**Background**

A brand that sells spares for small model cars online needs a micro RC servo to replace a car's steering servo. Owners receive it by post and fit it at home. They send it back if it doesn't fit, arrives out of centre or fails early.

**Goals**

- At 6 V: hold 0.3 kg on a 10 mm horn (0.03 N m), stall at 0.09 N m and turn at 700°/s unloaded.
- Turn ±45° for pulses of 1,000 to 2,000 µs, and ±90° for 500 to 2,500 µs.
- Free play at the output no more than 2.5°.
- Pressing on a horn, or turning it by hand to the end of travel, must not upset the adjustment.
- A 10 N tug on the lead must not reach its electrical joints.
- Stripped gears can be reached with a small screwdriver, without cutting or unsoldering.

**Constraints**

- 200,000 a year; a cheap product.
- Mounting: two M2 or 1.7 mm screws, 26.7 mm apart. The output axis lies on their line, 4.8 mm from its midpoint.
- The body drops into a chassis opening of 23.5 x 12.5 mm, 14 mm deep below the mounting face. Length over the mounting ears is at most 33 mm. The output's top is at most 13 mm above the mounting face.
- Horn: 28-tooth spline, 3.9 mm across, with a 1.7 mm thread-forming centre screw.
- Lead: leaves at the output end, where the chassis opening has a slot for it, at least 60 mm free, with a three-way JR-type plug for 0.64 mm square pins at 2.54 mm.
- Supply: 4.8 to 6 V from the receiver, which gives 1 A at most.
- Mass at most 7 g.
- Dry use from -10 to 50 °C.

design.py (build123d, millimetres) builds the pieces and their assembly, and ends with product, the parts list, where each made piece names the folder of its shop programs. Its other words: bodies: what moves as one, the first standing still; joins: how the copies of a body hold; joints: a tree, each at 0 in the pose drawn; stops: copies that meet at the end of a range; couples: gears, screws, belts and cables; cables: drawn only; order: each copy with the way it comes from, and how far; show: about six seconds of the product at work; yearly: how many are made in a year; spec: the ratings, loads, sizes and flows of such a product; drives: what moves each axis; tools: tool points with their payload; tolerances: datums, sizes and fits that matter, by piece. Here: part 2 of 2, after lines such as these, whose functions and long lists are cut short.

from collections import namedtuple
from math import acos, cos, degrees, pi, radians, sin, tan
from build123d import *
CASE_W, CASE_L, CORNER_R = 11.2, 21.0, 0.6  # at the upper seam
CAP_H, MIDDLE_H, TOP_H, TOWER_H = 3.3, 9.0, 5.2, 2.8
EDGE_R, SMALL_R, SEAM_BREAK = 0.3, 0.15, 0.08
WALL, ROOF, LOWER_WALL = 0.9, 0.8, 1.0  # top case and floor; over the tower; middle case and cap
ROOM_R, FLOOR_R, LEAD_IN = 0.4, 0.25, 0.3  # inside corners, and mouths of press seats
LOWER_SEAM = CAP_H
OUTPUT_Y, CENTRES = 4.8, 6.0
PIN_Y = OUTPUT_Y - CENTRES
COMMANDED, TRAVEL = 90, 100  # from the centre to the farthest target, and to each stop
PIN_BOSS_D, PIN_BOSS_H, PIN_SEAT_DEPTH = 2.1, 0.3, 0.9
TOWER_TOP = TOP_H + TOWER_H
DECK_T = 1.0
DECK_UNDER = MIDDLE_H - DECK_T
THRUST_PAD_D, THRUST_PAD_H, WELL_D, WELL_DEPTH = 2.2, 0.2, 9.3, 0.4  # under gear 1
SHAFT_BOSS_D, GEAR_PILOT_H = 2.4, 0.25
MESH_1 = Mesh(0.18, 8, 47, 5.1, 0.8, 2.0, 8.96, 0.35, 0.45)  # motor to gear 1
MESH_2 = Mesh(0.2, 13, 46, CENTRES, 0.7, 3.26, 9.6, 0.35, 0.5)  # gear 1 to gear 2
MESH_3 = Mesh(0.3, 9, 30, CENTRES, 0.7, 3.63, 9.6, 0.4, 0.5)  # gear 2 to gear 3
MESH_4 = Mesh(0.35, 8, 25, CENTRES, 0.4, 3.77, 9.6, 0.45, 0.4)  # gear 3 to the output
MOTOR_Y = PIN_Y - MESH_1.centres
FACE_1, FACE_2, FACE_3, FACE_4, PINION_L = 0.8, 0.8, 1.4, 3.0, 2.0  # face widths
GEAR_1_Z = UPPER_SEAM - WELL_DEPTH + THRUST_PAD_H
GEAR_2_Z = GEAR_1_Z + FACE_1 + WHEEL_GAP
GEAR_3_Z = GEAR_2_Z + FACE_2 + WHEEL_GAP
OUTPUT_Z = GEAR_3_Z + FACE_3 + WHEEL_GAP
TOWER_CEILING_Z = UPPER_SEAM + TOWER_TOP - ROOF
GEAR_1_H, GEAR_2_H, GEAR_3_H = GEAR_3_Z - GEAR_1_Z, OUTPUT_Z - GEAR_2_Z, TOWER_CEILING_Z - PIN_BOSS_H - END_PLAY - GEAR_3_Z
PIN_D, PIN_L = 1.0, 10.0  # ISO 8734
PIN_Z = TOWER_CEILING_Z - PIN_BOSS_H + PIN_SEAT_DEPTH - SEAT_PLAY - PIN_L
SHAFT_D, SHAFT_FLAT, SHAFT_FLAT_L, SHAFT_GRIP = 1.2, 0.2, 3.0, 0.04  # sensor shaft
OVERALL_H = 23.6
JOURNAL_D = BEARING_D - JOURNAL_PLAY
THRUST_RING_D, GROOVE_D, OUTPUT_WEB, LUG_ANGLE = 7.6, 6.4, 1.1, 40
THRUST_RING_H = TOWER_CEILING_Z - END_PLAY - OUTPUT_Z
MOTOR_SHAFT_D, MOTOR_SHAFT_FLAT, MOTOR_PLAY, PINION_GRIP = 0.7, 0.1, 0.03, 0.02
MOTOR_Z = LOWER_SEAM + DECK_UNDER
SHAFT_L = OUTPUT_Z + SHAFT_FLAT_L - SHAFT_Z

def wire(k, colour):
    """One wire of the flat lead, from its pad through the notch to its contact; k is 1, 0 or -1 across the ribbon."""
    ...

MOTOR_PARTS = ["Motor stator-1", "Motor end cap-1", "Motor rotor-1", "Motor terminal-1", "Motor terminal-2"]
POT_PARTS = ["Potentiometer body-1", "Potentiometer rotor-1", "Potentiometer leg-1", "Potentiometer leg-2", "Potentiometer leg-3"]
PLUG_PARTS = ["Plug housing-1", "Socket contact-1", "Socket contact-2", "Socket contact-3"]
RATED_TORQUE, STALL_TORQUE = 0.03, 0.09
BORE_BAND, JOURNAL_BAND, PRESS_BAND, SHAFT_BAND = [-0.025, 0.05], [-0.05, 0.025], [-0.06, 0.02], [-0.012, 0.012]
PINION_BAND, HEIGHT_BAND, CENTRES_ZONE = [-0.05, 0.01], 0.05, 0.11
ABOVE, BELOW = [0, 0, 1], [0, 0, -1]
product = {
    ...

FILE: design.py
    "joints": [
        # The output runs in the top case and, by the sensor shaft, in the deck; its stops lie 10 deg beyond the farthest target
        {"name": "output", "type": "hinge", "on": "case", "moves": "output", "at": [0, OUTPUT_Y, OUTPUT_Z], "axis": ABOVE, "range": [-TRAVEL, TRAVEL]},
        {"name": "third gear", "type": "hinge", "on": "case", "moves": "third gear", "at": [0, PIN_Y, GEAR_3_Z], "axis": ABOVE},
        # Gear 2 rests on the case's boss, but turns on the sensor shaft, which belongs to the output
        {"name": "second gear", "type": "hinge", "on": "case", "moves": "second gear", "at": [0, OUTPUT_Y, GEAR_2_Z], "axis": ABOVE},
        {"name": "first gear", "type": "hinge", "on": "case", "moves": "first gear", "at": [0, PIN_Y, GEAR_1_Z], "axis": ABOVE},
        {"name": "rotor", "type": "hinge", "on": "case", "moves": "rotor", "at": [0, MOTOR_Y, MOTOR_Z], "axis": ABOVE},
    ],
    "stops": [{"joint": "output", "at": end, "between": ["Output gear-1", "Top case-1"]} for end in (-TRAVEL, TRAVEL)],
    # Listed from the output back to the motor; the power runs the other way
    "couples": [
        {"follows": "third gear", "drive": "output", "ratio": -MESH_4.wheel / MESH_4.pinion, "between": ["Third gear-1", "Output gear-1"]},
        {"follows": "second gear", "drive": "third gear", "ratio": -MESH_3.wheel / MESH_3.pinion, "between": ["Second gear-1", "Third gear-1"]},
        {"follows": "first gear", "drive": "second gear", "ratio": -MESH_2.wheel / MESH_2.pinion, "between": ["First gear-1", "Second gear-1"]},
        {"follows": "rotor", "drive": "first gear", "ratio": -MESH_1.wheel / MESH_1.pinion, "between": ["Motor pinion-1", "First gear-1"]},
    ],
    # 0.64 mN m x 217 x 0.65 efficiency = 0.09 N m stalled at 6 V, a third of it lasting; 26000 rpm / 217 = 720 deg/s with no load
    "drives": [{"joint": "output", "by": ["Motor stator-1", "Motor rotor-1"], "rated": RATED_TORQUE, "peak": STALL_TORQUE, "speed": 700, "brake": False}],
    # 0.3 kg on a 10 mm horn is the rated torque. The horn is the user's, so the load stands here on the axis
    "tools": [{"on": "Output gear-1", "at": [0, OUTPUT_Y, OVERALL_H], "payload_kg": 0.3}],
    # Supply: 4.8 to 6 V from the receiver, 0.4 A stalled and 0.75 A in a reversal, by the red (plus) and brown (ground) wires to the board's pads J1.
    # Logic: 3.3 V, 5 mA, from the board's regulator U3; it feeds the controller U1 and the potentiometer.
    # Command: the orange wire takes the pulse to U1.
    # Motor: H-bridge U2 (1.8 A), off until U1 enables it, by its two tabs soldered into the board. Potentiometer: U1's ADC, by its three legs.
    # There is no brake, fuse or stop button: the motor's winding limits the current, U1 cuts the drive to a third in a long stall, and pulling the plug ends it.
    "cables": [wire(1, "#d9821e plastic"), wire(0, "#b5182d plastic"), wire(-1, "#4e2a22 plastic")],
    "order": [
        {"put": ["Middle case-1"]},
        # The potentiometer comes set to mid-track
        {"put": POT_PARTS, "from": BELOW, "travel": 14},
        {"group": "motor", "steps": [{"put": MOTOR_PARTS}, {"put": ["Motor pinion-1"], "from": ABOVE, "travel": 4}]},
        {"put": ["@motor"], "from": BELOW, "travel": 14},
        {"put": ["Gear pin-1"], "from": ABOVE, "travel": 6},
        {"put": ["First gear-1"], "from": ABOVE, "travel": 9},
        {"put": ["Second gear-1"], "from": ABOVE, "travel": 8},
        {"put": ["Third gear-1"], "from": ABOVE, "travel": 7},
        # The shaft is pressed into the output gear on the bench. The pair goes in with its lug toward the lead,
        # while a post of the nest backs the potentiometer's rotor through the case's open bottom.
        {"group": "output", "steps": [{"put": ["Output gear-1"]}, {"put": ["Sensor shaft-1"], "from": BELOW, "travel": 5}]},
        {"put": ["@output"], "from": ABOVE, "travel": 15},
        # Teeth and axles get a dab of grease here, which isn't drawn
        {"put": ["Top case-1"], "from": ABOVE, "travel": 13},
        {"put": ["Board-1"], "from": BELOW, "travel": 5},
        # The plug comes with the board, on the lead that is already soldered to it
        {"put": PLUG_PARTS, "from": ABOVE, "travel": 10},
        # Before the cap goes on, the tester reads the wiper at both stops and writes centre, end points and clock trim into U1 by the test pads, at mid-travel
        {"put": ["Bottom cap-1"], "from": BELOW, "travel": 6},
        {"put": [f"Case screw-{n}" for n in (1, 2, 3, 4)], "from": BELOW, "travel": 16},
        {"put": ["Label-1"], "from": ABOVE, "travel": 8},
    ],
    "show": [
        {"move": {"output": 45}, "seconds": 0.8},
        {"move": {"output": -45}, "seconds": 1.2},
        {"move": {"output": COMMANDED}, "seconds": 1.4},
        {"move": {"output": -COMMANDED}, "seconds": 1.7},
        {"move": {"output": 0}, "seconds": 0.9},
    ],
    # On conditioned nylon. Running fits stay free and presses tight at their limits; four heights set each stack's end play, 0.05 to 0.45.
    "tolerances": {
        "Top case": {"datums": [[0, CASE_L / 2 + WALL, 0], [0, OUTPUT_Y, TOWER_TOP - ROOF / 2]],
                     "features": [{"at": [0, OUTPUT_Y, TOWER_TOP - ROOF / 2], "size": BORE_BAND},
                                  {"at": [0, PIN_Y, TOWER_TOP - ROOF], "size": BORE_BAND, "position": CENTRES_ZONE},
                                  {"at": [0, PIN_Y, TOWER_TOP - ROOF - PIN_BOSS_H + PIN_SEAT_DEPTH], "place": HEIGHT_BAND},
                                  {"at": [0, OUTPUT_Y + GROOVE_D / 2, TOWER_TOP - ROOF], "place": HEIGHT_BAND},
                                  {"at": [PIN_BOSS_D / 2 - SMALL_R, PIN_Y, TOWER_TOP - ROOF - PIN_BOSS_H], "place": HEIGHT_BAND}]},
        "Middle case": {"datums": [[CASE_W / 2 - WALL / 2, OUTPUT_Y, MIDDLE_H], [0, OUTPUT_Y, MIDDLE_H - DECK_T / 2]],
                        "features": [{"at": [0, OUTPUT_Y, MIDDLE_H - DECK_T / 2], "size": BORE_BAND},
                                     {"at": [0, PIN_Y, DECK_UNDER], "size": PRESS_BAND, "position": CENTRES_ZONE},
                                     {"at": [0, PIN_Y, PIN_Z - LOWER_SEAM], "place": HEIGHT_BAND},
                                     {"at": [THRUST_PAD_D / 2 - SMALL_R, PIN_Y, GEAR_1_Z - LOWER_SEAM], "place": HEIGHT_BAND},
                                     {"at": [SHAFT_BOSS_D / 2 - SMALL_R, OUTPUT_Y, GEAR_2_Z + GEAR_PILOT_H - LOWER_SEAM], "place": HEIGHT_BAND}]},
        "Output gear": {"datums": [[JOURNAL_D / 2, 0, 0]],
                        "features": [{"at": [JOURNAL_D / 2, 0, TOWER_CEILING_Z + ROOF / 2 - OUTPUT_Z], "size": JOURNAL_BAND},
                                     {"at": [0, 0, SHAFT_FLAT_L / 2], "size": PRESS_BAND},
                                     {"at": [(THRUST_RING_D + GROOVE_D) / 4, 0, THRUST_RING_H], "place": HEIGHT_BAND}]},
        "Motor pinion": {"features": [{"at": [-(MOTOR_SHAFT_D - PINION_GRIP) / 2, 0, PINION_L / 2], "size": PINION_BAND}]},
        "Sensor shaft": {"features": [{"at": [SHAFT_D / 2, 0, SHAFT_L / 2], "size": SHAFT_BAND},
                                      *[{"at": [SHAFT_D / 2 - SHAFT_FLAT, 0, z], "place": SHAFT_BAND[1]} for z in (SHAFT_FLAT_L / 2, SHAFT_L - SHAFT_FLAT_L / 2)]]},
        **{gear: {"datums": [[PIN_D / 2 + LEAD_IN, 0, seat]],
                  "features": [{"at": [0, 0, FACE_1], "size": BORE_BAND}, {"at": [PIN_D / 2 + LEAD_IN, 0, height], "place": HEIGHT_BAND}]}
           for gear, seat, height in (("First gear", 0, GEAR_1_H), ("Second gear", GEAR_PILOT_H, GEAR_2_H), ("Third gear", 0, GEAR_3_H))},
    },
    "spec": {
        "grams": 6.0,
        "volts": 6, "watts": 2.4, "celsius": [-10, 50], "use": "vehicle",
        "loads": [{"joint": "output", "newton_metres": STALL_TORQUE}],
    },
}
